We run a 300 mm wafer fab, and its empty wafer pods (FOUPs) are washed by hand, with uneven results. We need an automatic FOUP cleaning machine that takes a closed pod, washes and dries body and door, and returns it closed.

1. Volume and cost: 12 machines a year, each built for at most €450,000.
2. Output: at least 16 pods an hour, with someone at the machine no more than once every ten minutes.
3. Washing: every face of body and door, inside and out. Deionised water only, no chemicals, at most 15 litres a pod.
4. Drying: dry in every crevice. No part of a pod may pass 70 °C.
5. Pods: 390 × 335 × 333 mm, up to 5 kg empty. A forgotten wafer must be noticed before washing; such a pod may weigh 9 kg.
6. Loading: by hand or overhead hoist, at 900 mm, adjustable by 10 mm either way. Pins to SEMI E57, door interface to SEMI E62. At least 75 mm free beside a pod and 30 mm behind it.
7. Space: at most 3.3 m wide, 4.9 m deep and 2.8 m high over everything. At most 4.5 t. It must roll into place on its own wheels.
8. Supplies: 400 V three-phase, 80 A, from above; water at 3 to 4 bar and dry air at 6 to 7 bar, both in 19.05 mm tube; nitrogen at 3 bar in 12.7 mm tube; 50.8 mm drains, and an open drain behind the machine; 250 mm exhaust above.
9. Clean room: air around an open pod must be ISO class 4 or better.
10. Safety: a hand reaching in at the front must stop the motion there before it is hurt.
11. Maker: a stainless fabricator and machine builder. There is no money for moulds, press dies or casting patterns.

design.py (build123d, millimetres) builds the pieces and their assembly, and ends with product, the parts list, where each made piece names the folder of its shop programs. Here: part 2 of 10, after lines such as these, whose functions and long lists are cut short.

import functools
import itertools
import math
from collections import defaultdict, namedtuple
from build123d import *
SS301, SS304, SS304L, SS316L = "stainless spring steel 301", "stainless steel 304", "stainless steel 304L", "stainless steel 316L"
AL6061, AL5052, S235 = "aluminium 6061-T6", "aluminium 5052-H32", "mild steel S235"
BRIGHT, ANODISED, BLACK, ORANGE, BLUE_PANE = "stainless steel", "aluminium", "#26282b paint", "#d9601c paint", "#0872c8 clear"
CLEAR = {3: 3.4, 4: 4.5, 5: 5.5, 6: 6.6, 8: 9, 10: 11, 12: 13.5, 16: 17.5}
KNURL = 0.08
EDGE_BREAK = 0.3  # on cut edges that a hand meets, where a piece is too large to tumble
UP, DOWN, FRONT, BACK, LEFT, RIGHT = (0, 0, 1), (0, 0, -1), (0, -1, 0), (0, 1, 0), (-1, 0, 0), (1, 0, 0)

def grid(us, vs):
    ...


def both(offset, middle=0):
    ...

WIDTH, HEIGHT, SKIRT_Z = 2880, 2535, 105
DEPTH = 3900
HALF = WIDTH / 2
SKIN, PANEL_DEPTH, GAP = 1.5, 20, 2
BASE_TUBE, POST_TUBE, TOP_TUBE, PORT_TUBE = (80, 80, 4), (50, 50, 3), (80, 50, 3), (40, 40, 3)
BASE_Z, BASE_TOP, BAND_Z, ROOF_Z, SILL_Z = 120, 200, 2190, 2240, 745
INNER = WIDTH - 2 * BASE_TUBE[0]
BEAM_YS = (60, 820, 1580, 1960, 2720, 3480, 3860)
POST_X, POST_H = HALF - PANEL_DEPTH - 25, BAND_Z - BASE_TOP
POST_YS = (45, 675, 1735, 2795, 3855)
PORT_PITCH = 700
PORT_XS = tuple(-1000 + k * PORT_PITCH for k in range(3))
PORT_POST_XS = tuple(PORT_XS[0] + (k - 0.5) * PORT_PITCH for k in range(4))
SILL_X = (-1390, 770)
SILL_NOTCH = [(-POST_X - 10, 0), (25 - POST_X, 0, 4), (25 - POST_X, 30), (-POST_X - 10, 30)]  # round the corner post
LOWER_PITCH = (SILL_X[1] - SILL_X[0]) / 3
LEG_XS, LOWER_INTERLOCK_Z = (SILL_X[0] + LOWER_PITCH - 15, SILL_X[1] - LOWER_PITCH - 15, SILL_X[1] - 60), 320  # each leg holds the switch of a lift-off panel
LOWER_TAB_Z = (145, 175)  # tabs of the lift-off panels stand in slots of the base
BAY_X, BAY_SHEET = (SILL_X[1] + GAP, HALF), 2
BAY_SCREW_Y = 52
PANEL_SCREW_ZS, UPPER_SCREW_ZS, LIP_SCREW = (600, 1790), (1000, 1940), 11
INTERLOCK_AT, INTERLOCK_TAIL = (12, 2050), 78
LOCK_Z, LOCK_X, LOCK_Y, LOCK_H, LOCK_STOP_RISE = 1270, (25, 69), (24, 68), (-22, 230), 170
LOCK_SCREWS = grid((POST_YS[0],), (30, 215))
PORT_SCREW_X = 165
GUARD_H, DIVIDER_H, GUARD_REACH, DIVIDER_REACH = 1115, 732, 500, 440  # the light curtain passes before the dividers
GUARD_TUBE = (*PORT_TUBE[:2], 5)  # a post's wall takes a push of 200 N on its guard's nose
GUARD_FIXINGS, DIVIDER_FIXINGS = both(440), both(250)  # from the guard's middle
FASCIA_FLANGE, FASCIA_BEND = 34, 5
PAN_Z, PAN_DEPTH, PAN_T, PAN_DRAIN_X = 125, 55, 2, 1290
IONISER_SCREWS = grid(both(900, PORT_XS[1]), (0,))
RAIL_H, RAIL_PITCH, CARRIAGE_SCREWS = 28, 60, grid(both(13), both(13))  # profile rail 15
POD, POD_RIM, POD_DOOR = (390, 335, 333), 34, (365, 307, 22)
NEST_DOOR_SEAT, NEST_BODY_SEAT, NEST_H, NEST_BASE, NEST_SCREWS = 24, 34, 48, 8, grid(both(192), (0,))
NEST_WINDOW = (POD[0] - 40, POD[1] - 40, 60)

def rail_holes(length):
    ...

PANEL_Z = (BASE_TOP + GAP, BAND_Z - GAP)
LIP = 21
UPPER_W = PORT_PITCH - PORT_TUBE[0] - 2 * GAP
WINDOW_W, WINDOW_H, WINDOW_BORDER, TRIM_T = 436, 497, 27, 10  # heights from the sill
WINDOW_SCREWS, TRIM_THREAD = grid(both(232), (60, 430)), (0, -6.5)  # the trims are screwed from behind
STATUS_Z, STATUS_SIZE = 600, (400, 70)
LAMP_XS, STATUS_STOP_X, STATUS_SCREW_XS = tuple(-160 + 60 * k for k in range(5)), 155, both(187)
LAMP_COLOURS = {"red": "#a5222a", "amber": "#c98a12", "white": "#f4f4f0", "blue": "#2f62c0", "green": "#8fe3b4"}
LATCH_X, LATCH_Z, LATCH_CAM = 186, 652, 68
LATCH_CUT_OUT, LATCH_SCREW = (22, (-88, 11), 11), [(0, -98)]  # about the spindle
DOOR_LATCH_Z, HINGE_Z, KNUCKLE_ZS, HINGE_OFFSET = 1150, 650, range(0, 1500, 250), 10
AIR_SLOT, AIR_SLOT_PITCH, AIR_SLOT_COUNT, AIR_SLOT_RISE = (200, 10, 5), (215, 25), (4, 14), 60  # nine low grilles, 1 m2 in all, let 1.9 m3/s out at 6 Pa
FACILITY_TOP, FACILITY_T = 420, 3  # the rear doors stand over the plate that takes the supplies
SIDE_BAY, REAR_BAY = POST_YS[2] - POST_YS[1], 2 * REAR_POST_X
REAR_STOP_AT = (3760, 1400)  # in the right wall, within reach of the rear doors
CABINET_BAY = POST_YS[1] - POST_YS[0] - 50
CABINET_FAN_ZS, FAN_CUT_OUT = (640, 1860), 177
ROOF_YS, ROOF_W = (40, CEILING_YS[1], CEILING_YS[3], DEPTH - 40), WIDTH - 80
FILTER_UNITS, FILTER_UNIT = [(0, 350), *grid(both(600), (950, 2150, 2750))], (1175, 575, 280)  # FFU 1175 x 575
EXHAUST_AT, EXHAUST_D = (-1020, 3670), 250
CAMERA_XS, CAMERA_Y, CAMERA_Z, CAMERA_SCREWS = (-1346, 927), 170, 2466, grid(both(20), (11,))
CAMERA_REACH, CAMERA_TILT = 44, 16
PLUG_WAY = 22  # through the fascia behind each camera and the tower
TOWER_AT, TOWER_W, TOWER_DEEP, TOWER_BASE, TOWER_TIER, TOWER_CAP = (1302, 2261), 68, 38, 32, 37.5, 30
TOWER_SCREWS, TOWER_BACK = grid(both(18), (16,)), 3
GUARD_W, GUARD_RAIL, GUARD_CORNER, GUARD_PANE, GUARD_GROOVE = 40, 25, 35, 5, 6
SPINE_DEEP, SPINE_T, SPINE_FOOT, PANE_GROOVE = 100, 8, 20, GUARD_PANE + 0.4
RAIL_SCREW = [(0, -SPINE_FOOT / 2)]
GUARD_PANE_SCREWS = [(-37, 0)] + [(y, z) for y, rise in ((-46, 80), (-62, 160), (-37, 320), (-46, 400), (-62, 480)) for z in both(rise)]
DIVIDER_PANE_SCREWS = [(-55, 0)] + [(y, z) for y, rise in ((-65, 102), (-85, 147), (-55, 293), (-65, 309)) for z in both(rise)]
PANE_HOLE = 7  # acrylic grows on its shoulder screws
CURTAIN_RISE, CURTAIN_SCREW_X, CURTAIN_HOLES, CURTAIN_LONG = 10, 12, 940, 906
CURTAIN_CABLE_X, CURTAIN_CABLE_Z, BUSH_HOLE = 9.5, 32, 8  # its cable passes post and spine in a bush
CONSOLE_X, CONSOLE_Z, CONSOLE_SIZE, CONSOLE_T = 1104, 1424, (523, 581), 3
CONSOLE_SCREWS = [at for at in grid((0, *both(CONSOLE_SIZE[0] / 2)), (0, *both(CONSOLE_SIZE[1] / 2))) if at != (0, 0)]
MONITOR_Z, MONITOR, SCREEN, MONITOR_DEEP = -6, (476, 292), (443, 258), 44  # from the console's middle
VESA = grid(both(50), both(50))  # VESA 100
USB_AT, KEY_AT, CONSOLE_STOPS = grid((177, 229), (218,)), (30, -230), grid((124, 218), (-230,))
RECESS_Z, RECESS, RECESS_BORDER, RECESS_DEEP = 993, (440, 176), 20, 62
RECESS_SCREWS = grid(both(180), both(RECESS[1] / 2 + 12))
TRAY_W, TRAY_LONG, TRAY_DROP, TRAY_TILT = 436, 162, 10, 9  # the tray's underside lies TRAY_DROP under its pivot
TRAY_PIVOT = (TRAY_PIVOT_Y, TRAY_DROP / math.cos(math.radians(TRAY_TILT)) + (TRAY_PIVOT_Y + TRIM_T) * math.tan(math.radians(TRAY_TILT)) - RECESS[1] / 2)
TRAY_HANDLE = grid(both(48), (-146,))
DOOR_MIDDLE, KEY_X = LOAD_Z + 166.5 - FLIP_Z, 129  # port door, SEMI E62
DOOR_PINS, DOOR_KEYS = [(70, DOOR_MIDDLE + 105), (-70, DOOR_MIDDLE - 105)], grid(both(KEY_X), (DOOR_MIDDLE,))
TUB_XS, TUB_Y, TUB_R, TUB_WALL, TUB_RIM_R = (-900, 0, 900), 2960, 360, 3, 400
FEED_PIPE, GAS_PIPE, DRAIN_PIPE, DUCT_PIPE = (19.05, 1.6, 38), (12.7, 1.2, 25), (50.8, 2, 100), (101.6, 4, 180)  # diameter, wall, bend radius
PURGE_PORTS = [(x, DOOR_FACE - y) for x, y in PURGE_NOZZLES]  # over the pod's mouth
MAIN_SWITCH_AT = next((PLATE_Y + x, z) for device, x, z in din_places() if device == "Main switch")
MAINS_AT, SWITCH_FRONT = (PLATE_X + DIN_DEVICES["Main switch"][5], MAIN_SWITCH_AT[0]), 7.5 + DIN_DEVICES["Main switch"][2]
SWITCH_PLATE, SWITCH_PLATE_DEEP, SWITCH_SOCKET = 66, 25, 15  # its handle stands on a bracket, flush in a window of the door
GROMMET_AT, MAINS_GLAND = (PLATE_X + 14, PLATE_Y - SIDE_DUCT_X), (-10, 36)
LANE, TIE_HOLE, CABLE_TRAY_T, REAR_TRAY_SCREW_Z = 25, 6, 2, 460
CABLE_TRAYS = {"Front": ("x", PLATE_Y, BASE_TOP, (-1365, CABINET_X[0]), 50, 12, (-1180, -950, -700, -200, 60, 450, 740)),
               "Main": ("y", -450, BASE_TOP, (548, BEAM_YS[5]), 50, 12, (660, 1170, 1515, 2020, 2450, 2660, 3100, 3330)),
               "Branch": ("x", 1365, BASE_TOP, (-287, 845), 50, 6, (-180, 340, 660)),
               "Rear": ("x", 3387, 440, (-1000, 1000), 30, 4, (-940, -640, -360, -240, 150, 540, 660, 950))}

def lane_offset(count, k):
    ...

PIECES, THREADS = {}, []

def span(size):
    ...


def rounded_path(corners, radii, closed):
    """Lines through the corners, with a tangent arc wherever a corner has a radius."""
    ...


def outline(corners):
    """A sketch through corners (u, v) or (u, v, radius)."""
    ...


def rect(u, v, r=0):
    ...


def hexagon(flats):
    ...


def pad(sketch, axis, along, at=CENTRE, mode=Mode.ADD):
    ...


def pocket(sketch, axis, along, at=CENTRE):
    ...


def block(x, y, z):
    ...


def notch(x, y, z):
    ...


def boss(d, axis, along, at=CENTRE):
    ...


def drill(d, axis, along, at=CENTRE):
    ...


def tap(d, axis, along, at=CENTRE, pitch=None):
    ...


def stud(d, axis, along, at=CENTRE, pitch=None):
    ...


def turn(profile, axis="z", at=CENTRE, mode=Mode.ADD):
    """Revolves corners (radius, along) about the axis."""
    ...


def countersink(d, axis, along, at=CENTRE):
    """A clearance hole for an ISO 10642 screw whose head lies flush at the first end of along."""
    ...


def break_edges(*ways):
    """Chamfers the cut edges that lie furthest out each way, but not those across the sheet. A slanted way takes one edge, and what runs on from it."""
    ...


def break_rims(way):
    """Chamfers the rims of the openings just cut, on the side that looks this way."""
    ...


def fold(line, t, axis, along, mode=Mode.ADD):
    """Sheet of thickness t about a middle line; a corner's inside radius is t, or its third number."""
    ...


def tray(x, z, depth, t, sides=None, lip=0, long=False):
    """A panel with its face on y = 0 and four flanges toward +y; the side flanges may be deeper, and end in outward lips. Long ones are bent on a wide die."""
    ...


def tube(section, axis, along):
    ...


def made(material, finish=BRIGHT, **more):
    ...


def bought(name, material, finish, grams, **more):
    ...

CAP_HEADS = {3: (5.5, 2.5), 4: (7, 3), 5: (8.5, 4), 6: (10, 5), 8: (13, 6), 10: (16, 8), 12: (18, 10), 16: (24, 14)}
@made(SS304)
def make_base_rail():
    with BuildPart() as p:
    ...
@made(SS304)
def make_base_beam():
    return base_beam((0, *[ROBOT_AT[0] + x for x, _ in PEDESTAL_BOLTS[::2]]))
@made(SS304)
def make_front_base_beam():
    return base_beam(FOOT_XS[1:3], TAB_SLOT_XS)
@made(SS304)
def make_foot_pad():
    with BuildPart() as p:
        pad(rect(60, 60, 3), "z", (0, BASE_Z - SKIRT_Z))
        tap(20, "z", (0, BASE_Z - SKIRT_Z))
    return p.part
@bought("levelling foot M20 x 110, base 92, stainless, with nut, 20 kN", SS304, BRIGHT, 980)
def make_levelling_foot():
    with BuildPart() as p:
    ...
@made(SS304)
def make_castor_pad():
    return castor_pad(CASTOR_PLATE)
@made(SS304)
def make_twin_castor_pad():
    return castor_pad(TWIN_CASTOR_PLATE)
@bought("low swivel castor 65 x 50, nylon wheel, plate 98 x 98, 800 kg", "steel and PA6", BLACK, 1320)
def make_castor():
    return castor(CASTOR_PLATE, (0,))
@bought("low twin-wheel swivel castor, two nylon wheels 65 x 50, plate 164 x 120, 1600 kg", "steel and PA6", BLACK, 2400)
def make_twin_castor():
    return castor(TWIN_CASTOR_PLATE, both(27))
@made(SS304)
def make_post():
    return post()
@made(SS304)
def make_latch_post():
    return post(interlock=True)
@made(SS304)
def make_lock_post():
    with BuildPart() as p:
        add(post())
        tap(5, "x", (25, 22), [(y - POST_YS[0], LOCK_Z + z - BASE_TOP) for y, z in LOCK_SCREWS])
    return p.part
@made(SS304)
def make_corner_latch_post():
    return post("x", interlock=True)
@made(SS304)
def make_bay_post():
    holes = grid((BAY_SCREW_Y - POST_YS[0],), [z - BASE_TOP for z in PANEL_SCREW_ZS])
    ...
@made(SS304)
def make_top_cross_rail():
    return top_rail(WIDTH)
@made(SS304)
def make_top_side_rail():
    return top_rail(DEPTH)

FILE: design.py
@made(SS304)
def make_ceiling_beam():
    with BuildPart() as p:
        tube(POST_TUBE, "x", INNER)
        tap(5, "z", (-25, -22), IONISER_SCREWS)
    return p.part


def port_bearer(start, notched=False):
    with BuildPart() as p:
        tube(PORT_TUBE, "x", (start, SILL_X[1]))
        if notched:
            pocket(outline(SILL_NOTCH), "z", 40)
        tap(6, "z", (20, 17), [(x, 0) for port in PORT_XS for x in both(PORT_SCREW_X, port)])
    return p.part


@made(SS304)
def make_sill():
    return port_bearer(SILL_X[0], notched=True)


@made(SS304)
def make_port_beam():
    return port_bearer(-INNER / 2)


@made(SS304)
def make_sill_leg():
    with BuildPart() as p:
        tube(PORT_TUBE, "z", (0, SILL_Z - 40 - BASE_TOP))
    return p.part


@made(SS304)
def make_latch_leg():
    at = [(0, LOWER_INTERLOCK_Z - BASE_TOP)]
    with BuildPart() as p:
        tube(PORT_TUBE, "z", (0, SILL_Z - 40 - BASE_TOP))
        tap(12, "y", (-20, -17), at, pitch=1)
        drill(16, "y", (17, 20), at)
    return p.part


def port_post(guard_height, fixings):
    guard = [(0, guard_height / 2 + z) for z in fixings]
    with BuildPart() as p:
        tube(GUARD_TUBE, "z", (0, BAND_Z - SILL_Z))
        tap(5, "y", (20, 15), grid(both(LIP_SCREW), [z - SILL_Z for z in UPPER_SCREW_ZS]))
        drill(CLEAR[8], "y", (-20, 0), guard)
        drill(14, "y", (0, 20), guard)
        if guard_height == GUARD_H:
            drill(BUSH_HOLE, "y", GUARD_TUBE[1], grid(both(CURTAIN_CABLE_X), (CURTAIN_CABLE_Z,)))
    return p.part


@made(SS304)
def make_guard_post():
    return port_post(GUARD_H, GUARD_FIXINGS)


@made(SS304)
def make_divider_post():
    return port_post(DIVIDER_H, DIVIDER_FIXINGS)


def drip_pan(pitch, drained=False):
    with BuildPart() as p:
        tray(INNER, pitch - BASE_TUBE[0], PAN_DEPTH, PAN_T, long=True)  # its corners are welded tight
        if drained:
            drill(FEED_PIPE[0], "y", (0, PAN_T), [(PAN_DRAIN_X, 0)])
    return p.part


@made(SS304)
def make_drip_pan():
    return drip_pan(BEAM_YS[1] - BEAM_YS[0])


@made(SS304)
def make_narrow_drip_pan():
    return drip_pan(BEAM_YS[3] - BEAM_YS[2])


@made(SS304)
def make_tub_drip_pan():
    return drip_pan(BEAM_YS[5] - BEAM_YS[4], drained=True)


@made(SS304)
def make_utility_drip_pan():
    return drip_pan(BEAM_YS[6] - BEAM_YS[5], drained=True)


@bought("ball valve with weld spigot 19.05 and collar, hose tail and butterfly handle, PTFE seats", SS316L, BRIGHT, 260)
def make_drain_valve():
    """Its spigot ends at z = 0."""
    d, wall, _ = FEED_PIPE
    with BuildPart() as p:
        boss(d, "z", (-72, 0))
        boss(32, "z", (-PAN_T - 4, -PAN_T))
        pad(hexagon(30), "z", (-54, -22))
        boss(10, "y", (-24, 0), [(0, -38)])
        pad(rect(40, 12, 5), "y", (-26, -21), [(0, -38)])
        for along in ((-30, 0), (-72, -46)):
            drill(d - 2 * wall, "z", along)
    return p.part


def cable_tray(name, branch=None):
    """About its middle line; a branch leaves through a gap in its side."""
    axis, _, _, ends, high, count, rows = CABLE_TRAYS[name]
    side, m, turned = count * LANE / 2 + 12, CABLE_TRAY_T / 2, -1 if axis == "y" else 1
    with BuildPart() as p:
        fold([(-side, high), (-side, m, 4), (side, m, 4), (side, high)], CABLE_TRAY_T, axis, ends)
        drill(TIE_HOLE, "z", (0, CABLE_TRAY_T), [at[::turned] for at in grid(rows, [lane_offset(count + 1, k) for k in range(count + 1)])])
        if branch:
            _, middle, _, _, _, lanes, _ = CABLE_TRAYS[branch]
            notch(*(both(lanes * LANE / 2, middle), both(6, side))[::turned], (0, high))
    return p.part


@made(SS304)
def make_front_cable_tray():
    return cable_tray("Front", "Main")


@made(SS304)
def make_main_cable_tray():
    return cable_tray("Main", "Branch")


@made(SS304)
def make_branch_cable_tray():
    return cable_tray("Branch")


@made(SS304)
def make_rear_cable_tray():
    with BuildPart() as p:
        add(cable_tray("Rear"))
        pocket(rect(11, 6, 3), "y", (0, 100), grid(TUB_XS, (REAR_TRAY_SCREW_Z - CABLE_TRAYS["Rear"][2],)))
    return p.part


# ======== Shapes that several bought units share
def profile_rail(length):
    """It lies on z = 0 and runs along y."""
    with BuildPart() as p:
        block(15, length, (0, 15))
        pocket(rect(4, 4), "y", length, grid(both(7.5), (9,)))
        drill(4.5, "z", (0, 15), rail_holes(length))
        drill(7.5, "z", (9.7, 15), rail_holes(length))
    return p.part


def rail_carriage():
    with BuildPart() as p:
        block(34, 61.4, (4.3, RAIL_H))
        notch(15.06, 70, (0, 15.03))
        pad(rect(3.94, 3.94), "y", 61.4, grid(both(7.5), (9,)))
        tap(4, "z", (RAIL_H, RAIL_H - 6), CARRIAGE_SCREWS)
    return p.part


def rodless_screws(size):
    _, _, slider, _, cap, _, stroke = size
    return grid((0,), both((stroke + slider + cap) / 2, stroke / 2))


def rodless_barrel(size, tapped=False):
    """It lies on z = 0; the slider starts at y = 0 and runs to +y."""
    wide, high, slider, rise, cap, screw, stroke = size
    run = both((stroke + slider) / 2, stroke / 2)
    with BuildPart() as p:
        block(wide, (run[0] - cap, run[1] + cap), (0, high + 8))
        notch(wide, run, (high, high + rise))
        notch(6.1, run, (high / 2, high))
        drill(0.66 * wide, "y", run, [(0, high / 2)])
        if tapped:
            tap(screw, "z", (0, 2 * screw), rodless_screws(size))
        else:
            pocket(rect(CLEAR[screw], screw + 2.5, CLEAR[screw] / 2), "z", (0, 10), rodless_screws(size))
            drill(CAP_HEADS[screw][0] + 3, "z", (10, high + 8), rodless_screws(size))
    return p.part


def rodless_slider(size, peg=None, holes=()):
    wide, high, slider, rise = size[:4]
    with BuildPart() as p:
        block(wide, slider, (high + 0.05, high + rise))
        block(6, slider, (high / 2, high + 1))
        boss(0.66 * wide - 0.1, "y", slider, [(0, high / 2)])
        if peg:
            boss(peg, "z", (high + rise, high + rise + 8))
        if holes:
            tap(8, "z", (high + rise, high + rise - 16), holes)
    return p.part


def servo_housing(square, long):
    """Its flange lies on z = 0, the body below, the plug toward +y."""
    with BuildPart() as p:
        block(square, square, (0.28 * square - long, 0))
        chamfer(p.edges().filter_by(Axis.Z), 0.08 * square)
        pad(rect(square - 4, square - 4, 8), "z", (-long, 0.28 * square - long))  # encoder cover
        pad(rect(0.3 * square, 12), "y", (0, 0.65 * square), [(0, -0.45 * long)])
    return p.part


def rotor_profile(size, shaft, reach, gap=0):
    """Shaft and magnet drum of a servo motor; with a gap, the room that they turn in."""
    square, long = size
    drum, journal, rear = square / 4 + 10 * gap, shaft / 2 + gap, 0.28 * square - long
    return [(0, rear), (journal, rear), (journal, rear + 12 - gap), (drum, rear + 12 - gap), (drum, gap - 12), (journal, gap - 12), (journal, reach), (0, reach)]


def servo_stator(size, shaft, reach):
    with BuildPart() as p:
        add(servo_housing(*size))
        turn(rotor_profile(size, shaft, reach, 0.05), mode=Mode.SUBTRACT)
    return p.part


def servo_rotor(size, shaft, reach):
    with BuildPart() as p:
        turn(rotor_profile(size, shaft, reach))
    return p.part


def planet_carrier(d, along, sun):
    boss(d, "z", along)
    drill(sun + 0.1, "z", along)


def bellows_coupling(d, long, bore):
    hub = 0.36 * long
    waves = [(d / 2 - (5 if k % 2 == 0 else 1), hub + (long - 2 * hub) * k / 8) for k in range(9)]
    with BuildPart() as p:
        turn([(bore / 2, 0), (d / 2, 0), (d / 2, hub), *waves, (d / 2, long - hub), (d / 2, long), (bore / 2, long)])
    return p.part


# ======== Pod and nest
@made("PP", "white plastic")
def make_pod_nest():
    wide, deep = POD[0] + 24, POD[1] + 24
    with BuildPart() as p:
        pad(rect(wide, deep, 20), "z", (0, NEST_H))
        pocket(rect(POD[0] + 2, POD[1] + 2, 12), "z", (NEST_BODY_SEAT, NEST_H))
        chamfer(p.faces().sort_by(Axis.Z)[-1].inner_wires()[0].edges(), 5)
        pocket(rect(POD_DOOR[0] + 2, POD_DOOR[1] + 2, 10), "z", (NEST_DOOR_SEAT, NEST_H))
        chamfer(p.faces().filter_by(Axis.Z).sort_by(Axis.Z)[-2].inner_wires()[0].edges(), 3)
        pocket(rect(*NEST_WINDOW), "z", (0, NEST_H))
        notch(wide - 130, deep, (NEST_BASE, NEST_H))
        notch(wide, deep - 130, (NEST_BASE, NEST_H))
        drill(9.5, "z", (0, NEST_BASE), NEST_SCREWS)  # it grows on its shoulder screws when hot
    return p.part


@bought("shoulder screw 8 x 8, thread M6 x 10 with locking patch, stainless", SS304, BRIGHT, 11)
def make_nest_screw():
    with BuildPart() as p:
        turn([(0, 0), (4, 0), (4, NEST_BASE), (6.5, NEST_BASE), (6.5, NEST_BASE + 5.5), (0, NEST_BASE + 5.5)])
        stud(6, "z", (0, -10))
        pocket(hexagon(4), "z", (NEST_BASE + 2, NEST_BASE + 5.5))
    return p.part


@bought("FOUP shell for 300 mm wafers", "PC", "#d98a1c clear", 3100, prop=True)
def make_pod_body():
    wide, deep, high = POD
    section = lambda wall: outline([(wall - wide / 2, 0), (wide / 2 - wall, 0), (172 - wall, high - wall, 130 - wall), (wall - 172, high - wall, 130 - wall)])
    with BuildPart() as p:
        pad(section(6), "y", (8 - deep / 2, deep / 2 - 22))
        pad(rect(wide, deep, 14), "z", (0, POD_RIM))
        pad(rect(142, 142, 8), "y", (deep / 2 - 6, deep / 2), [(0, 166)])  # hoist flange
        pad(rect(90, 90, 8), "y", (deep / 2 - 24, deep / 2), [(0, 166)])
        pocket(section(9), "y", (11 - deep / 2, deep / 2 - 25))
        pocket(rect(POD_DOOR[0] + 1, POD_DOOR[1] + 1, 12), "z", (0, POD_DOOR[2]))
        drill(5, "y", (-deep / 2, 0), PURGE_PORTS)
    return p.part


@bought("FOUP door for 300 mm wafers", "PC", "grey plastic", 1100, prop=True)
def make_pod_door():
    with BuildPart() as p:
        pad(rect(*POD_DOOR[:2], 12), "z", (0, POD_DOOR[2]))
        pocket(rect(5.3, 14), "z", (0, 12), grid(both(KEY_X), (0,)))
        drill(9.2, "z", (0, 12), [(x, y - DOOR_MIDDLE) for x, y in DOOR_PINS])
    return p.part


# ======== Skin. A panel's face lies on y = 0 and looks to -y.
@made(SS304)
def make_corner_strip():
    m, wide, narrow = SKIN / 2, PORT_POST_XS[0] - 20 - GAP + HALF, SILL_X[0] - 1 + HALF
    step, top = SILL_Z + GAP - SKIRT_Z, PANEL_Z[1] - SKIRT_Z
    with BuildPart() as p:
        fold([(m, PANEL_DEPTH), (m, m, 2 * SKIN), (narrow - 3 * SKIN, m)], SKIN, "z", (0, top))
        fold([(10, m), (narrow - m, m, 2 * SKIN), (narrow - m, PANEL_DEPTH)], SKIN, "z", (0, step - GAP))
        fold([(10, m), (wide - m, m, 2 * SKIN), (wide - m, PANEL_DEPTH)], SKIN, "z", (step, top))
        break_edges(BACK, UP, DOWN)
    return p.part


@made(SS304)
def make_upper_panel():
    with BuildPart() as p:
        tray(UPPER_W, (GAP, PANEL_Z[1] - SILL_Z), PANEL_DEPTH, SKIN, PORT_TUBE[1] + SKIN, LIP)
        pocket(rect(WINDOW_W + 2, (-30, WINDOW_H + 1), 12), "y", (0, 30))
        drill(CLEAR[4], "y", (0, SKIN), WINDOW_SCREWS + grid(STATUS_SCREW_XS, (STATUS_Z,)))
        drill(24, "y", (0, SKIN), grid((*LAMP_XS, STATUS_STOP_X), (STATUS_Z,)))
        drill(6, "y", (30, 50), grid(both(PORT_PITCH / 2 - LIP_SCREW), [z - SILL_Z for z in UPPER_SCREW_ZS]))
        pocket(rect(2 * CURTAIN_CABLE_X + 14, 14, 5), "y", (30, 50), grid(both(PORT_PITCH / 2), (CURTAIN_CABLE_Z,)))  # it comes off past the curtain's cable
    return p.part


@made(SS304)
def make_lower_panel():
    half, latches = (LOWER_PITCH - GAP) / 2, grid(both(LATCH_X), (LATCH_Z - SKIRT_Z,))
    with BuildPart() as p:
        tray(2 * half, (0, SILL_Z - 40 - GAP - SKIRT_Z), PANEL_DEPTH, SKIN)
        pad(rect(SKIN, (PANEL_DEPTH, PANEL_DEPTH + 14)), "z", (LOWER_TAB_Z[0] - SKIRT_Z, LOWER_TAB_Z[1] - SKIRT_Z - 1), grid(both(half - SKIN / 2), (0,)))
        break_edges(Vector(BACK) + DOWN)
        pocket(rect(*LATCH_CUT_OUT), "y", (0, SKIN), latches)
        drill(CLEAR[4], "y", (0, SKIN), [(x, z + LATCH_SCREW[0][1]) for x, z in latches])
    return p.part


LATCH = "swing handle quarter-turn latch 127 x 32, keyed, with detent"


@bought(LATCH, "zinc", BLACK, 110)
def make_latch_housing():
    with BuildPart() as p:
        pad(rect(32, (-109, 18), 16), "y", (-8, 0))
        fillet(p.edges().group_by(Axis.Y)[0], 2)
        drill(20, "y", (-8, -7.3), [(0, -92)])  # finger hollow
        pad(rect(21.6, (-87.8, 10.8), 10.8), "y", (0, 16))
        drill(10.1, "y", (-8, 16))
        tap(4, "y", (0, -7), LATCH_SCREW)
    return p.part


@bought(LATCH, "zinc", BLACK, 120)
def make_latch_handle():
    with BuildPart() as p:
        pad(rect(21, (-96, 10.5), 10.5), "y", (-16, -8))
        fillet(p.edges().group_by(Axis.Y)[0], 2.5)
        boss(10, "y", (-8, 16))
        boss(16, "y", (16, 20))
        stud(10, "y", (20, 82))
        drill(14, "y", (-16, -15), [(0, -81)])  # lock
        pocket(rect(1.5, 7), "y", (-16, -12), [(0, -81)])
    return p.part


@bought("latch cam 68 with lock nut M10", SS304, BRIGHT, 40)
def make_latch_cam():
    with BuildPart() as p:
        pad(rect(20, (-10, LATCH_CAM), 6), "y", (0, 3))
        pad(hexagon(16), "y", (3, 11))
        tap(10, "y", (0, 11))
    return p.part


@made(SS304)
def make_bay_panel():
    """About the foot of the console's middle line."""
    x, console, recess = tuple(v - CONSOLE_X for v in BAY_X), CONSOLE_Z - SKIRT_Z, RECESS_Z - SKIRT_Z
    lugs = [(u, v + console) for u, v in CONSOLE_SCREWS]
    with BuildPart() as p:
        tray(x, (0, PANEL_Z[1] - SKIRT_Z), PANEL_DEPTH - 1, BAY_SHEET, BAY_SCREW_Y + 13)
        notch(x, (PANEL_DEPTH - 1, 80), (0, PANEL_Z[0] - SKIRT_Z))
        pocket(rect(*CONSOLE_SIZE), "y", (0, BAY_SHEET), [(0, console)])
        boss(18, "y", (0, BAY_SHEET), lugs)
        pocket(rect(*RECESS, 2), "y", (0, BAY_SHEET), [(0, recess)])
        chamfer([edge for rim in p.faces().sort_by(Axis.Y)[0].inner_wires() for edge in rim.edges()], EDGE_BREAK)
        break_edges(BACK, RIGHT, Vector(BACK) + DOWN)
        drill(CLEAR[4], "y", (0, BAY_SHEET), lugs + [(u, v + recess) for u, v in RECESS_SCREWS])
        drill(6, "x", x, grid((BAY_SCREW_Y,), [z - SKIRT_Z for z in PANEL_SCREW_ZS]))
    return p.part


def air_slots(middle, foot):
    """The clean air leaves the cell through a grille near the floor."""
    (across, up), (columns, rows) = AIR_SLOT_PITCH, AIR_SLOT_COUNT
    places = grid([middle + across * (k - (columns - 1) / 2) for k in range(columns)], [foot + AIR_SLOT_RISE + up * k for k in range(rows)])
    pocket(rect(*AIR_SLOT), "y", (0, SKIN), places)
    break_rims(FRONT)


def side_panel(bay, screwed=True):
    with BuildPart() as p:
        tray(bay - GAP - 2 * LIP, (GAP, POST_H - GAP), PANEL_DEPTH - 1, SKIN, PANEL_DEPTH, LIP, long=True)
        break_edges(LEFT, RIGHT)
        if screwed:
            drill(6, "y", (10, PANEL_DEPTH), grid(both(bay / 2 - LIP_SCREW), [z - BASE_TOP for z in PANEL_SCREW_ZS]))
        if bay == SIDE_BAY:
            air_slots(0, 0)
    return p.part


@made(SS304)
def make_side_panel():
    return side_panel(SIDE_BAY)


@made(SS304)
def make_fixed_side_panel():
    return side_panel(SIDE_BAY, screwed=False)


@made(SS304)
def make_stop_button_panel():
    y, z = REAR_STOP_AT
    with BuildPart() as p:
        add(side_panel(SIDE_BAY))
        drill(22.3, "y", (0, SKIN), [(y + SIDE_BAY / 2 - POST_YS[-1], z - BASE_TOP)])
    return p.part


@made(SS304)
def make_narrow_side_panel():
    return side_panel(POST_YS[1] - POST_YS[0], screwed=False)


def door(bay, foot, start=1, windows=()):
    """x = 0 is the middle of the post that it latches on, z = 0 the top of the base."""
    latch = (25 + LATCH_CAM - 15, DOOR_LATCH_Z - BASE_TOP)
    wide, (tail, nose), radius = LATCH_CUT_OUT
    with BuildPart() as p:
        tray((start, bay - LIP - 1), (foot + GAP - BASE_TOP, POST_H - GAP), PANEL_DEPTH, SKIN, long=True)
        pocket(rect((-nose, -tail), wide, radius), "y", (0, SKIN), [latch])
        drill(CLEAR[4], "y", (0, SKIN), [(latch[0] - LATCH_SCREW[0][1], latch[1])])
        for square, x, z in windows:
            pocket(rect(square, square, 1), "y", (0, SKIN), [(x, z - BASE_TOP)])
            break_rims(FRONT)
        if not windows:
            air_slots((bay - LIP) / 2, foot - BASE_TOP)
    return p.part


@made(SS304)
def make_service_door():
    return door(SIDE_BAY, BASE_TOP)


@made(SS304)
def make_rear_door():
    return door(REAR_BAY, FACILITY_TOP)


@made(SS304)
def make_cabinet_door():
    y, z = MAIN_SWITCH_AT
    windows = [(FAN_CUT_OUT, CABINET_BAY / 2, fan) for fan in CABINET_FAN_ZS] + [(SWITCH_PLATE + 6, y + CABINET_BAY - POST_YS[1], z)]
    return door(CABINET_BAY, BASE_TOP, GAP - 25, windows)


HINGE = "weld-on continuous lift-off hinge 14 x 1350, six knuckles, stainless"
HINGE_LEAF = (KNUCKLE_ZS[0] - 50, KNUCKLE_ZS[-1] + 50)


@bought(HINGE, SS304, BRIGHT, 660)
def make_hinge_pin_half():
    with BuildPart() as p:
        block(8, (7.5, HINGE_OFFSET), HINGE_LEAF)
        for z in KNUCKLE_ZS:
            block(8, (5, HINGE_OFFSET), (z - 44, z - 1))
            turn([(0, z - 50), (7, z - 50, 5), (7, z), (4, z), (4, z + 25), (0, z + 25)])
    return p.part


@bought(HINGE, SS304, BRIGHT, 540)
def make_hinge_socket_half():
    with BuildPart() as p:
        block((-HINGE_OFFSET, -7.5), 8, HINGE_LEAF)
        for z in KNUCKLE_ZS:
            block((-HINGE_OFFSET, -5), 8, (z + 1, z + 44))
            turn([(0, z + 50), (7, z + 50, 5), (7, z), (4.05, z), (4.05, z + 27), (0, z + 27)])
    return p.part


def safety_switch():
    with BuildPart() as p:
        boss(12, "y", (4, PANEL_DEPTH))
        pad(hexagon(15), "y", (PANEL_DEPTH - 4, PANEL_DEPTH))
        stud(12, "y", (PANEL_DEPTH, 60), pitch=1)
        boss(10, "y", (60, INTERLOCK_TAIL))
    return p.part


@bought("inductive safety door switch M12, two channels, 24 V", SS304, "yellow plastic", 40)
def make_door_interlock():
    return safety_switch()


@bought("inductive safety switch M12, two channels, socket M8, 24 V", SS304, "yellow plastic", 40)
def make_panel_interlock():
    return safety_switch()


GUARD_LOCK = ("safety guard lock 2500 N, locked by a spring, released by a solenoid 24 V 6 W, two channels that watch door and bolt; "
              "on its inner face an emergency stop button with 2 NC, a cell-clear button and an escape release")


@bought(GUARD_LOCK, "zinc and PA6", "yellow plastic", 850)
def make_guard_lock():
    x, face = sum(LOCK_X) / 2, LOCK_Y[1]
    with BuildPart() as p:
        pad(rect(LOCK_X, LOCK_Y, 3), "z", LOCK_H)
        notch(both(11, x), (LOCK_Y[0], LOCK_Y[0] + 30), 9)
        drill(CLEAR[5], "x", LOCK_X, LOCK_SCREWS)
        drill(10, "x", (LOCK_X[0] + 14, LOCK_X[1]), LOCK_SCREWS)
        boss(29.5, "y", (face, face + 11), [(x, LOCK_STOP_RISE)])
        drill(12.1, "y", (face - 5, face + 11), [(x, LOCK_STOP_RISE)])
        boss(22, "y", (face, face + 8), [(x, 115)])
        boss(32, "y", (face, face + 18), [(x, 65)])
    return p.part


@bought(GUARD_LOCK, "PA6", "#c8403f plastic", 14)
def make_cell_stop_button():
    return mushroom()


@bought("coded tongue for the guard lock, with padlock hole and weld-on foot", SS304, BRIGHT, 55)
def make_lock_tongue():
    with BuildPart() as p:
        pad(rect(36, 36, 4), "y", (0, 3))
        pad(outline([(-8, 0), (8, 0), (8, 48, 6), (-8, 48, 6)]), "z", 4)
        drill(8, "z", 4, [(0, 38)])
    return p.part


def cabinet_grille(deep):
    with BuildPart() as p:
        pad(rect(204, 204, 5), "y", (-8, 0))
        block(FAN_CUT_OUT - 1, (0, 30), FAN_CUT_OUT - 1)
        for s in both(1):  # a spring arm each side snaps behind the door's sheet
            notch((s * 80, s * 90), (0, 30), 70)
            pad(outline([(s * (FAN_CUT_OUT / 2 + x), y) for x, y in ((-2, 0), (-0.1, 0), (-0.1, SKIN), (0.7, SKIN), (-0.5, 12), (-2, 12))]), "z", 60)
        boss(150, "y", (0, deep))
        pocket(rect(170, 8), "y", (-8, -2), [(0, 16 * k) for k in range(-5, 6)])
    return p.part


@bought("snap-in filter fan with louvred grille 204 x 204, 105 m3/h, 230 V 19 W", "ABS", "light grey plastic", 1300)
def make_cabinet_fan():
    return cabinet_grille(100)


@bought("snap-in outlet filter with louvred grille 204 x 204", "ABS", "light grey plastic", 350)
def make_cabinet_outlet():
    return cabinet_grille(30)


def fascia(length, flanges, holes=(), wires=()):
    m, high = SKIN / 2, HEIGHT - ROOF_Z
    with BuildPart() as p:
        fold([(FASCIA_FLANGE, m), (m, m, FASCIA_BEND), (m, high - m, FASCIA_BEND), (FASCIA_FLANGE, high - m)], SKIN, "x", flanges)
        block(length, (0, SKIN), (FASCIA_BEND + SKIN, high - FASCIA_BEND - SKIN))
        break_edges(LEFT, RIGHT, BACK, FRONT)
        if holes:
            tap(3, "y", (0, SKIN), [(x + u, CAMERA_Z - ROOF_Z + v) for x in holes for u, v in CAMERA_SCREWS])
            drill(PLUG_WAY, "y", (0, SKIN), grid(holes, (CAMERA_Z - ROOF_Z,)))
        for x, z in wires:
            drill(CLEAR[4], "y", (0, SKIN), [(x + u, z - ROOF_Z + v) for u, v in TOWER_SCREWS])
            drill(PLUG_WAY, "y", (0, SKIN), [(x, z - ROOF_Z + TOWER_BASE / 2)])
    return p.part


@made(SS304)
def make_front_fascia():
    return fascia(WIDTH, WIDTH, CAMERA_XS, [TOWER_AT])


@made(SS304)
def make_rear_fascia():
    return fascia(WIDTH, WIDTH)


@made(SS304)
def make_right_fascia():
    return fascia(DEPTH - 4, DEPTH - 2 * FASCIA_FLANGE - 2, [CAMERA_Y - DEPTH / 2])


@made(SS304)
def make_left_fascia():
    return fascia(DEPTH - 4, DEPTH - 2 * FASCIA_FLANGE - 2)


def roof_sheet(k, glands=(), ducts=()):
    y0, y1 = ROOF_YS[k:k + 2]
    with BuildPart() as p:
        pad(rect(ROOF_W, (0.5, y1 - y0 - 0.5), 2), "z", (0, SKIN))
        break_edges(UP)
        for x, y in FILTER_UNITS:
            if y0 < y < y1:
                pocket(rect(FILTER_UNIT[0] - 40, FILTER_UNIT[1] - 40, 5), "z", (0, SKIN), [(x, y - y0)])
        for x, y in glands:
            drill(50.5, "z", (0, SKIN), [(x, y - y0)])
        for x, y in ducts:
            drill(EXHAUST_D + 1, "z", (0, SKIN), [(x, y - y0)])
    return p.part


@made(SS304)
def make_front_roof():
    return roof_sheet(0, glands=[MAINS_AT, GROMMET_AT])


@made(SS304)
def make_middle_roof():
    return roof_sheet(1)


@made(SS304)
def make_rear_roof():
    return roof_sheet(2, ducts=[EXHAUST_AT])

@bought("fan filter unit 1175 x 575, U15, 980 m3/h, 230 V 170 W, with gasket", "aluminium", ANODISED, 29000)
def make_fan_filter_unit():
    long, wide, high = FILTER_UNIT
    with BuildPart() as p:
        block(long, wide, (0, high - 30))
        notch(long - 40, wide - 40, (0, 4))
        boss(300, "z", (high - 30, high - 10))
        drill(266, "z", (high - 60, high))
        boss(100, "z", (high - 60, high))
        pad(rect(120, 80), "z", (high - 30, high), [(400, 0)])  # terminal box
    return p.part


CAMERA = "network camera, bell housing 62, on a wall bracket, power over Ethernet 4 W"
CAMERA_HEAD = Pos(0, -CAMERA_REACH, 0) * Rot(-CAMERA_TILT, 0, 0)


@bought(CAMERA, "ABS", "white plastic", 160)
def make_camera_housing():
    bell = outline([(0, 0), (6, 0), (6, -22), (19, -24, 12), (31, -48, 45), (31, -88, 2), (28, -88), (28, -82), (0, -82)])
    with BuildPart() as p:
        turn([(0, 0), (27, 0), (27, -5, 2), (12, -5), (10, -16), (10, -CAMERA_REACH + 8), (0, -CAMERA_REACH + 8)], "y")
        pad(rect((-CAMERA_REACH - 13, -CAMERA_REACH + 13), 26, 11), "x", 24)
        revolve(CAMERA_HEAD * (Plane.XZ * bell), CAMERA_HEAD.z_axis)
        notch(9, (-CAMERA_REACH - 14, -CAMERA_REACH - 6), (-4, 14))  # slot of the tilting knuckle
        boss(7, "x", 26, [(-CAMERA_REACH, 0)])  # its pivot screw
        drill(CLEAR[3], "y", (-5, 0), CAMERA_SCREWS)
        pocket(rect(16, 14), "y", (-1, 0))  # mouth of the RJ45 socket
    return p.part


@bought(CAMERA, "glass", "black plastic", 30)
def make_camera_lens():
    lens = outline([(0, -82), (28, -82), (28, -88), (13, -88), (11, -93), (0, -93)])
    with BuildPart() as p:
        revolve(CAMERA_HEAD * (Plane.XZ * lens), CAMERA_HEAD.z_axis)
    return p.part


TOWER = "wall signal tower, five LED tiers, buzzer, 24 V 6 W"


def tower_outline(back):
    return outline([(-TOWER_W / 2, -back), (-TOWER_W / 2, -TOWER_DEEP, 26), (TOWER_W / 2, -TOWER_DEEP, 26), (TOWER_W / 2, -back)])


def tower_tier(k):
    with BuildPart() as p:
        pad(tower_outline(TOWER_BACK), "z", (TOWER_BASE + k * TOWER_TIER, TOWER_BASE + (k + 1) * TOWER_TIER))
    return p.part


@bought(TOWER, "ABS", "#c4bfae plastic", 170)
def make_tower_base():
    """Foot, back and cap are one housing round the tiers."""
    top = TOWER_BASE + 5 * TOWER_TIER
    with BuildPart() as p:
        pad(tower_outline(0), "z", (0, top + TOWER_CAP))
        notch(2 * TOWER_W, (-2 * TOWER_DEEP, -TOWER_BACK), (TOWER_BASE, top))
        for side in span(TOWER_W):  # the buzzer's vents
            pocket(rect(1.5, 20), "x", both(4, side), grid((-9, -13, -17), (TOWER_BASE / 2,)))
        tap(4, "y", (0, -10), TOWER_SCREWS)
    return p.part


@bought(TOWER, "PC", "white plastic", 55)
def make_tower_white_tier():
    return tower_tier(0)


@bought(TOWER, "PC", "#0f4fa8 plastic", 55)
def make_tower_blue_tier():
    return tower_tier(1)


@bought(TOWER, "PC", "#1fd465 plastic", 55)
def make_tower_green_tier():
    return tower_tier(2)


@bought(TOWER, "PC", "#cc660e plastic", 55)
def make_tower_amber_tier():
    return tower_tier(3)


@bought(TOWER, "PC", "#9c1a2a plastic", 55)
def make_tower_red_tier():
    return tower_tier(4)


# ======== Guards and dividers, about the middle of their post's face
def guard_spine(height, fixings, screws):
    web = (-GUARD_PANE / 2 - SPINE_T, -GUARD_PANE / 2)
    with BuildPart() as p:
        block(GUARD_W, (-SPINE_FOOT, 0), height - 2 * GUARD_RAIL)
        block(web, (-SPINE_DEEP, 0), height - 2 * GUARD_RAIL)
        pocket(rect((-2 * SPINE_DEEP, -SPINE_FOOT), 4 * GUARD_RAIL, 10), "x", web, grid((0,), both(height / 2)))
        tap(8, "y", (0, -12), grid((0,), fixings))
        for end in both(height / 2 - GUARD_RAIL):
            tap(8, "z", (end, end - math.copysign(13, end)), RAIL_SCREW)
        tap(5, "x", web[::-1], screws)
        break_rims(LEFT)
        if height == GUARD_H:
            drill(BUSH_HOLE, "y", (0, -SPINE_FOOT), grid((CURTAIN_CABLE_X,), both(height / 2 - CURTAIN_CABLE_Z)))
    return p.part


@made(AL6061, BLACK)
def make_guard_spine():
    return guard_spine(GUARD_H, GUARD_FIXINGS, GUARD_PANE_SCREWS)


@made(AL6061, BLACK)
def make_divider_spine():
    return guard_spine(DIVIDER_H, DIVIDER_FIXINGS, DIVIDER_PANE_SCREWS)


def guard_opening(height, reach, grow):
    """The opening of a guard's frame, larger by grow at the front, top and bottom."""
    front, top, radius = GUARD_RAIL - reach - grow, height / 2 - GUARD_RAIL + grow, GUARD_CORNER - GUARD_RAIL + grow
    return outline([(0, -top), (0, top), (front, top, radius), (front, -top, radius)])


def guard_nose(height, reach, curtain=False):
    back = GUARD_CORNER + 5 - reach
    with BuildPart() as p:
        pad(outline([(back, -height / 2), (back, height / 2), (-reach, height / 2, GUARD_CORNER), (-reach, -height / 2, GUARD_CORNER)]), "x", GUARD_W)
        pocket(guard_opening(height, reach, 0), "x", GUARD_W)
        pocket(guard_opening(height, reach, GUARD_GROOVE), "x", PANE_GROOVE)
        if curtain:
            tap(5, "y", (GUARD_RAIL - reach, GUARD_RAIL - reach - 12), grid(both(CURTAIN_SCREW_X), both(CURTAIN_HOLES / 2, CURTAIN_RISE)))
    return p.part


@made(AL6061, ANODISED)
def make_guard_nose():
    return guard_nose(GUARD_H, GUARD_REACH, curtain=True)


@made(AL6061, ANODISED)
def make_divider_nose():
    return guard_nose(DIVIDER_H, DIVIDER_REACH)


def guard_rail(reach):
    along = (GUARD_CORNER + 5 - reach, 0)
    with BuildPart() as p:
        block(GUARD_W, along, (-GUARD_RAIL, 0))  # its end butts on the post, which keeps it from turning about its screw
        notch(PANE_GROOVE, along, (-GUARD_RAIL, GUARD_GROOVE - GUARD_RAIL))
        countersink(8, "z", (0, -GUARD_RAIL), RAIL_SCREW)
    return p.part


@made(AL6061, ANODISED)
def make_guard_rail():
    return guard_rail(GUARD_REACH)


@made(AL6061, ANODISED)
def make_divider_rail():
    return guard_rail(DIVIDER_REACH)


def guard_pane(height, reach, screws):
    with BuildPart() as p:
        pad(guard_opening(height, reach, GUARD_GROOVE - 0.2), "x", GUARD_PANE)
        notch(10, (-SPINE_FOOT - 1, 0), height)
        drill(PANE_HOLE, "x", GUARD_PANE, screws)
    return p.part


@made("acrylic", BLUE_PANE)
def make_guard_pane():
    return guard_pane(GUARD_H, GUARD_REACH, GUARD_PANE_SCREWS)


@made("acrylic", BLUE_PANE)
def make_divider_pane():
    return guard_pane(DIVIDER_H, DIVIDER_REACH, DIVIDER_PANE_SCREWS)


@bought("button-head shoulder screw 6 x 5, thread M5 x 7, stainless", SS304, BRIGHT, 3)
def make_pane_screw():
    """Its shoulder seats on z = 0, so the head does not load the acrylic."""
    top = GUARD_PANE + 3
    with BuildPart() as p:
        turn([(0, 0), (3, 0), (3, GUARD_PANE), (5.25, GUARD_PANE), (5.25, top, 2.5), (0, top)])
        stud(5, "z", (0, -7))
        pocket(hexagon(3), "z", (top - 2, top))
    return p.part


@bought("sleeve grommet 8 x 6, 60 long, with collar", "rubber EPDM", "black rubber", 2)
def make_cable_bush():
    r, end = BUSH_HOLE / 2 + 0.1, -GUARD_TUBE[1] - SPINE_FOOT
    with BuildPart() as p:
        turn([(3, end), (r - 0.5, end), (r, end + 2), (r, 0), (5.5, 0), (5.5, 2), (3, 2)], "y")
    return p.part


def curtain_bar():
    """Its brackets lie on y = 0 and it looks to +x."""
    with BuildPart() as p:
        pad(rect((-9, 15), (0, 28), 4), "z", CURTAIN_LONG)
        pad(rect(16, CURTAIN_HOLES + 24, 4), "y", (0, 3))
        notch((14, 15), (9, 19), 880)
        pocket(rect(CLEAR[5], 10, CLEAR[5] / 2), "y", (0, 3), grid((0,), both(CURTAIN_HOLES / 2)))
    return p.part


@bought("light curtain sender, 30 mm resolution, 880 high, type 4, 24 V", "aluminium", "#e3a410 paint", 900)
def make_light_curtain_sender():
    return curtain_bar()


@bought("light curtain receiver, 30 mm resolution, 880 high, type 4, 24 V", "aluminium", "#e3a410 paint", 900)
def make_light_curtain_receiver():
    return curtain_bar()


# ======== Lamps and buttons: each seats on y = 0 and looks to -y
@made(AL6061, BLACK)
def make_status_strip():
    with BuildPart() as p:
        pad(rect(*STATUS_SIZE, 8), "y", (-TRIM_T, 0))
        chamfer(p.edges().group_by(Axis.Y)[0], 1)
        tap(19, "y", (-TRIM_T, 0), grid(LAMP_XS, (0,)), pitch=1)
        tap(22, "y", (-TRIM_T, 0), [(STATUS_STOP_X, 0)], pitch=1.5)
        tap(4, "y", TRIM_THREAD, grid(STATUS_SCREW_XS, (0,)))
    return p.part


@functools.cache
def make_status_lamp():
    with BuildPart() as p:
        turn([(0, 0), (12, 0), (12, -5), (11.5, -5), (7.5, -1), (7.5, -7, 2), (0, -7)], "y")  # a lens in its bezel
        boss(19, "y", (0, 22))
        boss(15, "y", (22, 36))
    return p.part


PIECES.update({f"Status lamp {name}": {"bought": f"panel indicator lamp 19 mm, {name} LED, 24 V DC", "material": "brass and PC", "finish": f"{colour} plastic", "inside": "chrome", "grams": 35,
                                       "threads": [{"male": True, "d": 19, "pitch": 1, "from": [0, 0, 0], "to": [0, 22, 0]}]} for name, colour in LAMP_COLOURS.items()})
STOP_BUTTON = "emergency stop button 22 mm, 38 mm head, twist release, 2 NC"


@bought(STOP_BUTTON, "PA6", "black plastic", 42)
def make_stop_button_body():
    with BuildPart() as p:
        boss(29.5, "y", (-11, 0))
        stud(22, "y", (0, 18), pitch=1.5)
        boss(20, "y", (18, 36))
        drill(12.1, "y", (-11, 5))
    return p.part


def mushroom():
    with BuildPart() as p:
        turn([(0, 0), (6, 0), (6, -16), (19, -16), (19, -29, 4), (0, -31)], "y")
    return p.part


@bought(STOP_BUTTON, "PA6", "#c8403f plastic", 14)
def make_stop_button_head():
    return mushroom()


def stop_shroud():
    with BuildPart() as p:
        turn([(11.2, 0), (24, 0, 2), (24, -30), (21.5, -30), (21.5, -2), (11.2, -2)], "y")
        notch(60, (-30, -16), (-30, 10))
    return p.part


@bought("shroud for a 22 mm stop button, grey", "PA6", "grey plastic", 12)
def make_grey_stop_shroud():
    return stop_shroud()


@bought("shroud for a 22 mm stop button, yellow", "PA6", "#e2bd3a plastic", 12)
def make_yellow_stop_shroud():
    return stop_shroud()


@bought("panel nut M22 x 1.5", "brass", "nickel", 8)
def make_panel_nut():
    with BuildPart() as p:
        pad(hexagon(27), "y", (0, 5))
        tap(22, "y", (0, 5), pitch=1.5)
    return p.part


@bought("USB panel socket 22 mm with cap", "brass", "chrome", 35)
def make_usb_socket():
    with BuildPart() as p:
        turn([(0, 0), (13, 0), (13, -7, 3), (0, -7)], "y")
        stud(22, "y", (0, 24), pitch=1.5)
    return p.part


KEY_SWITCH = "key selector switch 22 mm, two positions with detent, 1 NO 1 NC, with spare keys"


@bought(KEY_SWITCH, "zinc", "chrome", 70)
def make_key_switch_body():
    with BuildPart() as p:
        turn([(0, 0), (15, 0), (15, -10, 2), (10, -10), (10, -14), (0, -14)], "y")
        stud(22, "y", (0, 18), pitch=1.5)
        boss(20, "y", (18, 42))
        drill(12.1, "y", (-14, 6))
    return p.part


@bought(KEY_SWITCH, "brass", "nickel", 28)
def make_key_switch_key():
    with BuildPart() as p:
        boss(12, "y", (-15, 6))
        pad(rect((-38, -15), 22, 7), "x", 2.4)
        turn([(9, -31), (10.5, -31), (10.5, -29), (9, -29)], "y", [(0, -10)])  # ring
        for x in both(7):
            pad(outline([(-39, -14, 4), (-21, -14, 4), (-21, -30, 3), (-26.5, -30), (-26.5, -52, 2), (-33.5, -52, 2), (-33.5, -30), (-39, -30, 3)]), "x", both(1, x))
    return p.part


# ======== Console and keyboard tray
@made(SS304)
def make_console_plate():
    with BuildPart() as p:
        pad(rect(CONSOLE_SIZE[0] + 24, CONSOLE_SIZE[1] + 24, 5), "y", (0, CONSOLE_T))
        pocket(rect(MONITOR[0] + 1, MONITOR[1] + 1, 1), "y", (0, CONSOLE_T), [(0, MONITOR_Z)])
        tap(4, "y", (0, CONSOLE_T), CONSOLE_SCREWS)
        drill(22.3, "y", (0, CONSOLE_T), [*USB_AT, KEY_AT, *CONSOLE_STOPS])
    return p.part


@made(SS304)
def make_monitor_surround():
    with BuildPart() as p:
        pad(rect(MONITOR[0] + 13, MONITOR[1] + 13, 2), "y", (-2, 0))
        pocket(rect(MONITOR[0] + 1, MONITOR[1] + 1, 1), "y", (-2, 0))
        break_edges(FRONT)
    return p.part


@made(SS304)
def make_monitor_strap():
    top, foot, back = MONITOR[1] / 2 + 8, CONSOLE_T + 1, MONITOR_DEEP + 1
    with BuildPart() as p:
        fold([(foot, -top - 18), (foot, -top), (back, -top), (back, top), (foot, top), (foot, top + 18)], 2, "x", 130)
        drill(CLEAR[4], "y", both(1, back), VESA)
    return p.part


TOUCH_MONITOR = "touch monitor 20 inch, VESA 100, 24 V 25 W"


@bought(TOUCH_MONITOR, "ABS", "black plastic", 2900)
def make_monitor_housing():
    with BuildPart() as p:
        pad(rect(*MONITOR, 2), "y", (-2, MONITOR_DEEP))
        pocket(rect(MONITOR[0] - 12, MONITOR[1] - 12), "y", (-2, -1))  # a rim stands round the glass
        pocket(rect(SCREEN[0] + 3, SCREEN[1] + 3), "y", (-2, 1))
        tap(4, "y", (MONITOR_DEEP, MONITOR_DEEP - 10), VESA)
    return p.part


@bought(TOUCH_MONITOR, "glass", "#86b4d2 plastic", 600)
def make_monitor_screen():
    with BuildPart() as p:
        pad(rect(*SCREEN), "y", (-1, 1))
    return p.part


@made(AL6061, "#4c4c4e paint")
def make_keyboard_frame():
    with BuildPart() as p:
        pad(rect(RECESS[0] + 2 * RECESS_BORDER, RECESS[1] + 2 * RECESS_BORDER, 12), "y", (-TRIM_T, 0))
        chamfer(p.edges().group_by(Axis.Y)[0], 2)
        pocket(rect(*RECESS, 4), "y", (-TRIM_T, 0))
        break_rims(FRONT)
        tap(4, "y", TRIM_THREAD, RECESS_SCREWS)
    return p.part


@made(SS304)
def make_keyboard_recess():
    """Its back lies on y = 0; it is fitted the other way round."""
    top = RECESS[1] / 2 + 7
    with BuildPart() as p:
        tray(RECESS[0] + 4, (-RECESS[1] / 2 - 2, top + 1), RECESS_DEEP, 2)
        notch(44, (RECESS_DEEP - 8, RECESS_DEEP), (0, RECESS[1]))
        fold([(RECESS_DEEP - 10, top), (RECESS_DEEP - 2, top), (RECESS_DEEP - 2, top - 10)], 2, "x", 40)  # stops the folded tray
        for s in both(1):
            tap(10, "x", (s * (RECESS[0] / 2 + 2), s * RECESS[0] / 2), [(RECESS_DEEP + BAY_SHEET - TRAY_PIVOT[0], TRAY_PIVOT[1])], pitch=0.75)
    return p.part


@made(SS304)
def make_keyboard_tray():
    """About its pivot."""
    side, floor = TRAY_W / 2 - 1, 1 - TRAY_DROP
    with BuildPart() as p:
        fold([(-side, 6), (-side, floor), (side, floor), (side, 6)], 2, "y", (-TRAY_LONG, 6))
        break_edges(FRONT, UP)
        drill(5, "x", TRAY_W)
        countersink(3, "z", (2 - TRAY_DROP, -TRAY_DROP), TRAY_HANDLE)
    return p.part


@bought("bow handle 96, 6 round, stainless", SS304, "chrome", 32)
def make_tray_handle():
    left, right = (x for x, _ in TRAY_HANDLE)
    path = rounded_path([Vector(left, 0, 0), Vector(left, 0, -30), Vector(right, 0, -30), Vector(right, 0, 0)], [0, 12, 12, 0], False)
    with BuildPart() as p:
        sweep(Pos(left, 0, 0) * Face(Wire.make_circle(3)), path)
        tap(3, "z", (0, -8), grid((left, right), (0,)))
    return p.part


TORQUE_HINGE = "torque hinge insert M10, 0.6 N m"


@bought(TORQUE_HINGE, SS304, BRIGHT, 18)
def make_torque_hinge_barrel():
    with BuildPart() as p:
        stud(10, "x", (0, 2), pitch=0.75)
        pad(hexagon(12), "x", (2, 22))
        drill(5.1, "x", (0, 18))
    return p.part


@bought(TORQUE_HINGE, SS304, BRIGHT, 4)
def make_torque_hinge_shaft():
    with BuildPart() as p:
        boss(5 + KNURL, "x", (-5, 18))  # knurled where it enters the tray
    return p.part


@bought("compact cordless keyboard 275 x 120, with cells and USB receiver", "ABS", "#b9b9b9 plastic", 320)
def make_keyboard():
    with BuildPart() as p:
        pad(rect(275, 120, 5), "z", (0, 9))
        pad(rect(16, 16), "z", (9, 11), grid([19 * (k - 6.5) for k in range(14)], [19 * (k - 1.5) for k in range(5)]))
        pad(rect(111, 16), "z", (9, 11), [(0, -47.5)])
    return p.part


@bought("cordless mouse, with cell", "ABS", "black plastic", 80)
def make_mouse():
    with BuildPart() as p:
        pad(outline([(-52, 0), (52, 0), (52, 25, 20), (0, 33, 90), (-52, 16, 12)]), "y", 60)
        pad(outline([(-30, 0), (30, 0), (30, 32, 24), (-30, 32, 24)]), "x", 110, mode=Mode.INTERSECT)
        pad(rect(102, 58, 26), "z", (0, 40), mode=Mode.INTERSECT)
    return p.part
